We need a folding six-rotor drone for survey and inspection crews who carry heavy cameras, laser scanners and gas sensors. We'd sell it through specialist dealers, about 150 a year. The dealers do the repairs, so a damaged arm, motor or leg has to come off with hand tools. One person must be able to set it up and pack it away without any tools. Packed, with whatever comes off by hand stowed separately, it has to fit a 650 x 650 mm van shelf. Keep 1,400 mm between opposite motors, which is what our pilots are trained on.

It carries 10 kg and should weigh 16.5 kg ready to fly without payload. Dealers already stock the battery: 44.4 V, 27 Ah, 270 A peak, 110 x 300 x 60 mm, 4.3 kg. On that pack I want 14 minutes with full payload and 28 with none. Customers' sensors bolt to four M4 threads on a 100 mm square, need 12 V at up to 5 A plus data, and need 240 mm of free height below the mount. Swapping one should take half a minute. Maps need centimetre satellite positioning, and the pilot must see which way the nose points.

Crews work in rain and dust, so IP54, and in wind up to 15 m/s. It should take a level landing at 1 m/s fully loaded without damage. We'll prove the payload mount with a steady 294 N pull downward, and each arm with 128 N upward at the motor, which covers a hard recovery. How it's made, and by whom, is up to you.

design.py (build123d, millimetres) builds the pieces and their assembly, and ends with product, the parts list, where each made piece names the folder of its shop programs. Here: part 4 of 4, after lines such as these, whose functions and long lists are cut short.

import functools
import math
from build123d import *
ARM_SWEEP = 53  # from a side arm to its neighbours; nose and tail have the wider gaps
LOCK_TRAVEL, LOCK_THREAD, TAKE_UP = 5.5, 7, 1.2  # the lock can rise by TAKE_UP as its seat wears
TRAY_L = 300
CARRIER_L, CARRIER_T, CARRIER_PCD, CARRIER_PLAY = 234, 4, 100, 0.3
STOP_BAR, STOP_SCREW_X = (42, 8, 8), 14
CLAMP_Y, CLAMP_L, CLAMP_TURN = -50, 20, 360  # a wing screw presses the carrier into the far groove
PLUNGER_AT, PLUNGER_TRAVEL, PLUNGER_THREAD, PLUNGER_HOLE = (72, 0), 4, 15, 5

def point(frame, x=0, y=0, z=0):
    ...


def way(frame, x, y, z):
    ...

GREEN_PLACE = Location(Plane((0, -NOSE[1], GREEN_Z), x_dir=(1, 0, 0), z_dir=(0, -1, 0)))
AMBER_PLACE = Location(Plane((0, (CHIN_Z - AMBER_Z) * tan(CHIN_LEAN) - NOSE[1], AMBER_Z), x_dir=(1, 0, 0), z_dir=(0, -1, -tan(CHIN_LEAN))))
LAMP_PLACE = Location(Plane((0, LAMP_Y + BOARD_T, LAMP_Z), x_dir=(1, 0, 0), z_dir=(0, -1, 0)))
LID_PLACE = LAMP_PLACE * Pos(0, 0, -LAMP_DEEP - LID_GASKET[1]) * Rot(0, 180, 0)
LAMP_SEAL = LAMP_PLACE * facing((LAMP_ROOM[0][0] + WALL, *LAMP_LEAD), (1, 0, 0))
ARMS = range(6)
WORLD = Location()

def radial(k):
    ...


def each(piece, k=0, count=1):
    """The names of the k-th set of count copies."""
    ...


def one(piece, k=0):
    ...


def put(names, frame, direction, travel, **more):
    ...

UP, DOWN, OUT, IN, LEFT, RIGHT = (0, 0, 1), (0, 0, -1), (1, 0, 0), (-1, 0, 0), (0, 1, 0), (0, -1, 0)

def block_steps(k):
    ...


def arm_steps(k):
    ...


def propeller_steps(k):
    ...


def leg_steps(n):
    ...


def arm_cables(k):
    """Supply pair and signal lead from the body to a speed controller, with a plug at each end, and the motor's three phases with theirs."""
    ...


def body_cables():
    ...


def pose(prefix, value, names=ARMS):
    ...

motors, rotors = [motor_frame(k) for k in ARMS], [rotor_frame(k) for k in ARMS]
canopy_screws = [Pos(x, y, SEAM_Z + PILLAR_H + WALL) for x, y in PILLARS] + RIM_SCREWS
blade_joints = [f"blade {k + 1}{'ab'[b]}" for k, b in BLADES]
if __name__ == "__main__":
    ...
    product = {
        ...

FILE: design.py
        # Main rail, 44.4 V (50.4 full), 47 A hovering empty, 92 A at full load, 240 A for seconds: battery with its fuse, QS8 plug, two 6 AWG leads,
        #   ring lugs bolted to the distribution board. The pack lasts about 31 minutes empty and 16 at full load. The surge clamp, behind fuse F10,
        #   holds the rail under 83 V, and all that hangs on the rail bears 100 V.
        # Motors 1-6: fuses F4-F9 (60 A), XT60 on the board, 12 AWG pair, XT60i on the speed controller in the pod, which limits its draw to 40 A and
        #   doesn't brake into a full pack, MR60, three 14 AWG phases (55 A peak); throttle and telemetry by one white lead each from the flight
        #   controller. No brakes, encoders or fans.
        # Avionics rails, 2 x 5 V 5 A: fuses F1 and F2, a regulator each, the flight controller's two power inputs; from there the GNSS receiver with
        #   the heading compass and the radio (black cables), and the lamp board (green cable: +5 V, green, amber, return). Two brown coaxial cables
        #   lead from the radio to its aerials under the tail. Pack voltage: divider on the board, white lead.
        # Payload rail, 12 V 5 A: fuse F3, regulator, GX16 socket; its data bus comes from the flight controller (blue lead).
        # Stop: the motor-stop command disarms the controllers, and the battery plug cuts everything; an aircraft has no stop button.
        "cables": [*body_cables(), *[cable for k in ARMS for cable in arm_cables(k)]],
        "order": [
            {"put": ["Lower plate-1"]},
            put(each("Leg bulkhead", 0, 4), WORLD, UP, 10), put(each("Leg socket", 0, 4), WORLD, DOWN, 10), put(each("Leg screw", 0, 16), WORLD, DOWN, 20),
            {"group": "tray", "steps": [
                {"put": ["Tray floor-1"]}, put(each("Tray rail", 0, 2), WORLD, DOWN, 20), put(each("Floor screw", 0, 6), WORLD, UP, 15),
                put(each("Battery stop", 0, 2), WORLD, UP, 5), put(each("Stop screw", 0, 4), WORLD, DOWN, 14), put("Carrier stop-1", WORLD, DOWN, 5), put(each("Stop screw", 2, 2), WORLD, UP, 14),
                put(each("Battery pad", 0, 2), WORLD, UP, 5), put("Plunger holder-1", WORLD, UP, 20), put(each("Holder screw", 0, 2), WORLD, UP, 25),
                put(["Plunger body-1", "Plunger pin-1"], WORLD, UP, 22),
                *[put(each(piece, 0, 4)[e::2], WORLD, to, 25) for piece in ("Tray post", "Rail screw") for e, to in enumerate((RIGHT, LEFT))],
                *[put(each(piece, n, count), WORLD, to, 14) for piece, count in (("Tray side", 1), ("Side screw", 4)) for n, to in enumerate((OUT, IN))]]},
            put(each("Frame standoff", 0, 8) + each("Board standoff", 0, 4) + ["Payload regulator-1"], WORLD, UP, 10),
            put(["Battery socket-1", "Payload socket-1", *each("Aerial socket", 0, 2)], WORLD, UP, 22),
            put(each("Standoff screw", 0, 8) + each("Spacer screw", 0, 4) + each("Socket screw", 0, 2) + each("Module screw", 2, 2) + each("Aerial nut", 0, 2) + ["Payload socket nut-1"], WORLD, DOWN, 14),
            *[block_steps(k) for k in ARMS],
            *[put(f"@block {k + 1}", WORLD, UP, 10) for k in ARMS],
            put(each("Block screw", 0, 24), WORLD, DOWN, 16),
            put(each("End web", 0, 2), WORLD, UP, 10),
            {"group": "top", "steps": [{"put": ["Upper plate-1"]}, put(each("Broaching nut", 0, 8), WORLD, DOWN, 5), put(each("Wire seal", 0, 4)[1:], WORLD, UP, 10)]},
            put("@top", WORLD, UP, 35), put(each("Rim lug", 0, 6), WORLD, UP, 10),
            put(each("Block screw", 0, 42)[24:] + each("Lug screw", 0, 6) + each("Bulkhead screw", 0, 16) + each("Standoff screw", 2, 4), WORLD, UP, 35),
            put("@tray", WORLD, DOWN, 80), put(each("Post screw", 0, 4), WORLD, UP, 70),
            put(each("Driver plug", 0, 4) + each("Button sleeve", 0, 6), WORLD, UP, 35),
            put(each("Avionics regulator", 0, 2) + each("GNSS mast", 0, 2) + ["Radio-1"], WORLD, UP, 10), put(each("Ear screw", 0, 6), WORLD, UP, 20),
            put("GNSS receiver-1", WORLD, UP, 10), put(each("Mast screw", 0, 2), WORLD, UP, 20),
            {"group": "board", "steps": [{"put": ["Distribution board-1"]}, put(each("Board socket", 0, 6) + each("Feed terminal", 0, 2), WORLD, UP, 10)]},
            put("@board", WORLD, UP, 50), put(each("Board screw", 0, 4), WORLD, UP, 45),
            *[put(each(piece, 0, 2), WORLD, UP, 35) for piece in ("Feed lug", "Feed washer", "Feed screw")],
            *[{"put": each("Arm plug", k), "path": [way(radial(k), *move) for move in ((10, 0, 0), (0, 0, 14), (-20, 0, 0), (0, 0, 30))]} for k in ARMS],
            {"group": "nose", "steps": [
                {"put": ["Nose panel-1"]}, put("Green lens-1", GREEN_PLACE, DOWN, 30), put("Amber lens-1", AMBER_PLACE, DOWN, 30), put("Chin screw-1", AMBER_PLACE, UP, 10),
                put("Lamp board-1", LAMP_PLACE, DOWN, 15), put(each("Lamp screw", 0, 4), LAMP_PLACE, DOWN, 20),
                put("Wire seal-1", LAMP_SEAL, UP, 8),
                put("Lamp gasket-1", LID_PLACE, UP, 5), put("Lamp lid-1", LID_PLACE, UP, 5), put(each("Lid screw", 0, 2), LID_PLACE, UP, 12)]},
            put("@nose", WORLD, RIGHT, 60), put("Tail panel-1", WORLD, LEFT, 60),
            *[put(name, Rot(0, 0, angle), OUT, 90) for name, angle in (
                ("Side panel A-1", -ARM_SWEEP / 2), ("Side panel A-2", 180 - ARM_SWEEP / 2), ("Side panel B-1", 180 + ARM_SWEEP / 2), ("Side panel B-2", ARM_SWEEP / 2))],
            put(each("Panel screw", 0, 12), WORLD, UP, 14), put(each("Aerial", 0, 2), WORLD, DOWN, 10),
            *[step for k in ARMS for step in arm_steps(k)],
            *[step for n in (0, 1) for step in leg_steps(n)],
            {"group": "pilot", "steps": [{"put": ["Pilot deck-1"]}, put("Flight controller-1", WORLD, UP, 10), put(each("Pilot screw", 0, 4), WORLD, DOWN, 12)]},
            {"group": "hatch", "steps": [
                {"put": ["Hatch-1"]}, put(each("Damper", 0, 4) + each("Canopy pillar", 0, 2), WORLD, UP, 10), put(each("Module screw", 0, 4) + each("Pillar screw", 0, 2), WORLD, DOWN, 14),
                put("@pilot", WORLD, UP, 10), put(each("Deck screw", 0, 4), WORLD, UP, 12)]},
            {"put": ["@hatch"], "path": [[0, 0, 10], [0, 8, 0], [0, 0, 80]]}, put(each("Hatch screw", 0, 4), WORLD, UP, 14),
            put("Canopy gasket-1", WORLD, UP, 90), put("Canopy-1", WORLD, UP, 90),
            *[put(one(piece, n), place, UP, 12) for n, place in enumerate(canopy_screws) for piece in ("Canopy washer", "Canopy screw")],
            *[step for k in ARMS for step in propeller_steps(k)],
            {"put": ["Battery-1"], "path": [[0, 0, STOP_BAR[2]], [0, -TRAY_L - 30, 0]]}, {"put": each("Battery strap", 0, 2), "in_place": "threaded"}, put("Battery plug-1", WORLD, DOWN, 14),
            put("Payload carrier-1", WORLD, RIGHT, CARRIER_L + 20, aside={"Plunger pin-1": [0, 0, PLUNGER_TRAVEL]}), put("Carrier clamp-1", WORLD, OUT, CLAMP_L),
        ],
        "show": [
            {"move": pose("lock", LOCK_TRAVEL), "seconds": 0.3},
            {"move": {**pose("fold", 33), **{name: 90 if name.endswith("a") else -90 for name in blade_joints}}, "seconds": 1.1},
            {"move": {**pose("fold", 0), **{name: 0 for name in blade_joints}}, "seconds": 1.1},
            {"move": pose("lock", 0), "seconds": 0.3},
            {"light": True, "seconds": 0.3},
            {"move": pose("rotor", 360), "seconds": 1},
            {"move": pose("rotor", 2880), "seconds": 2.5, "steady": True},
        ],
        # grams: ready to fly without payload
        "spec": {"grams": 16500, "volts": 44.4, "ip": 54,
                 "loads": [{"on": "Payload carrier-1", "newtons": 294, "way": DOWN}, {"on": "Motor pod-1", "newtons": 128, "way": UP, "at": point(motors[0])}]},
    }
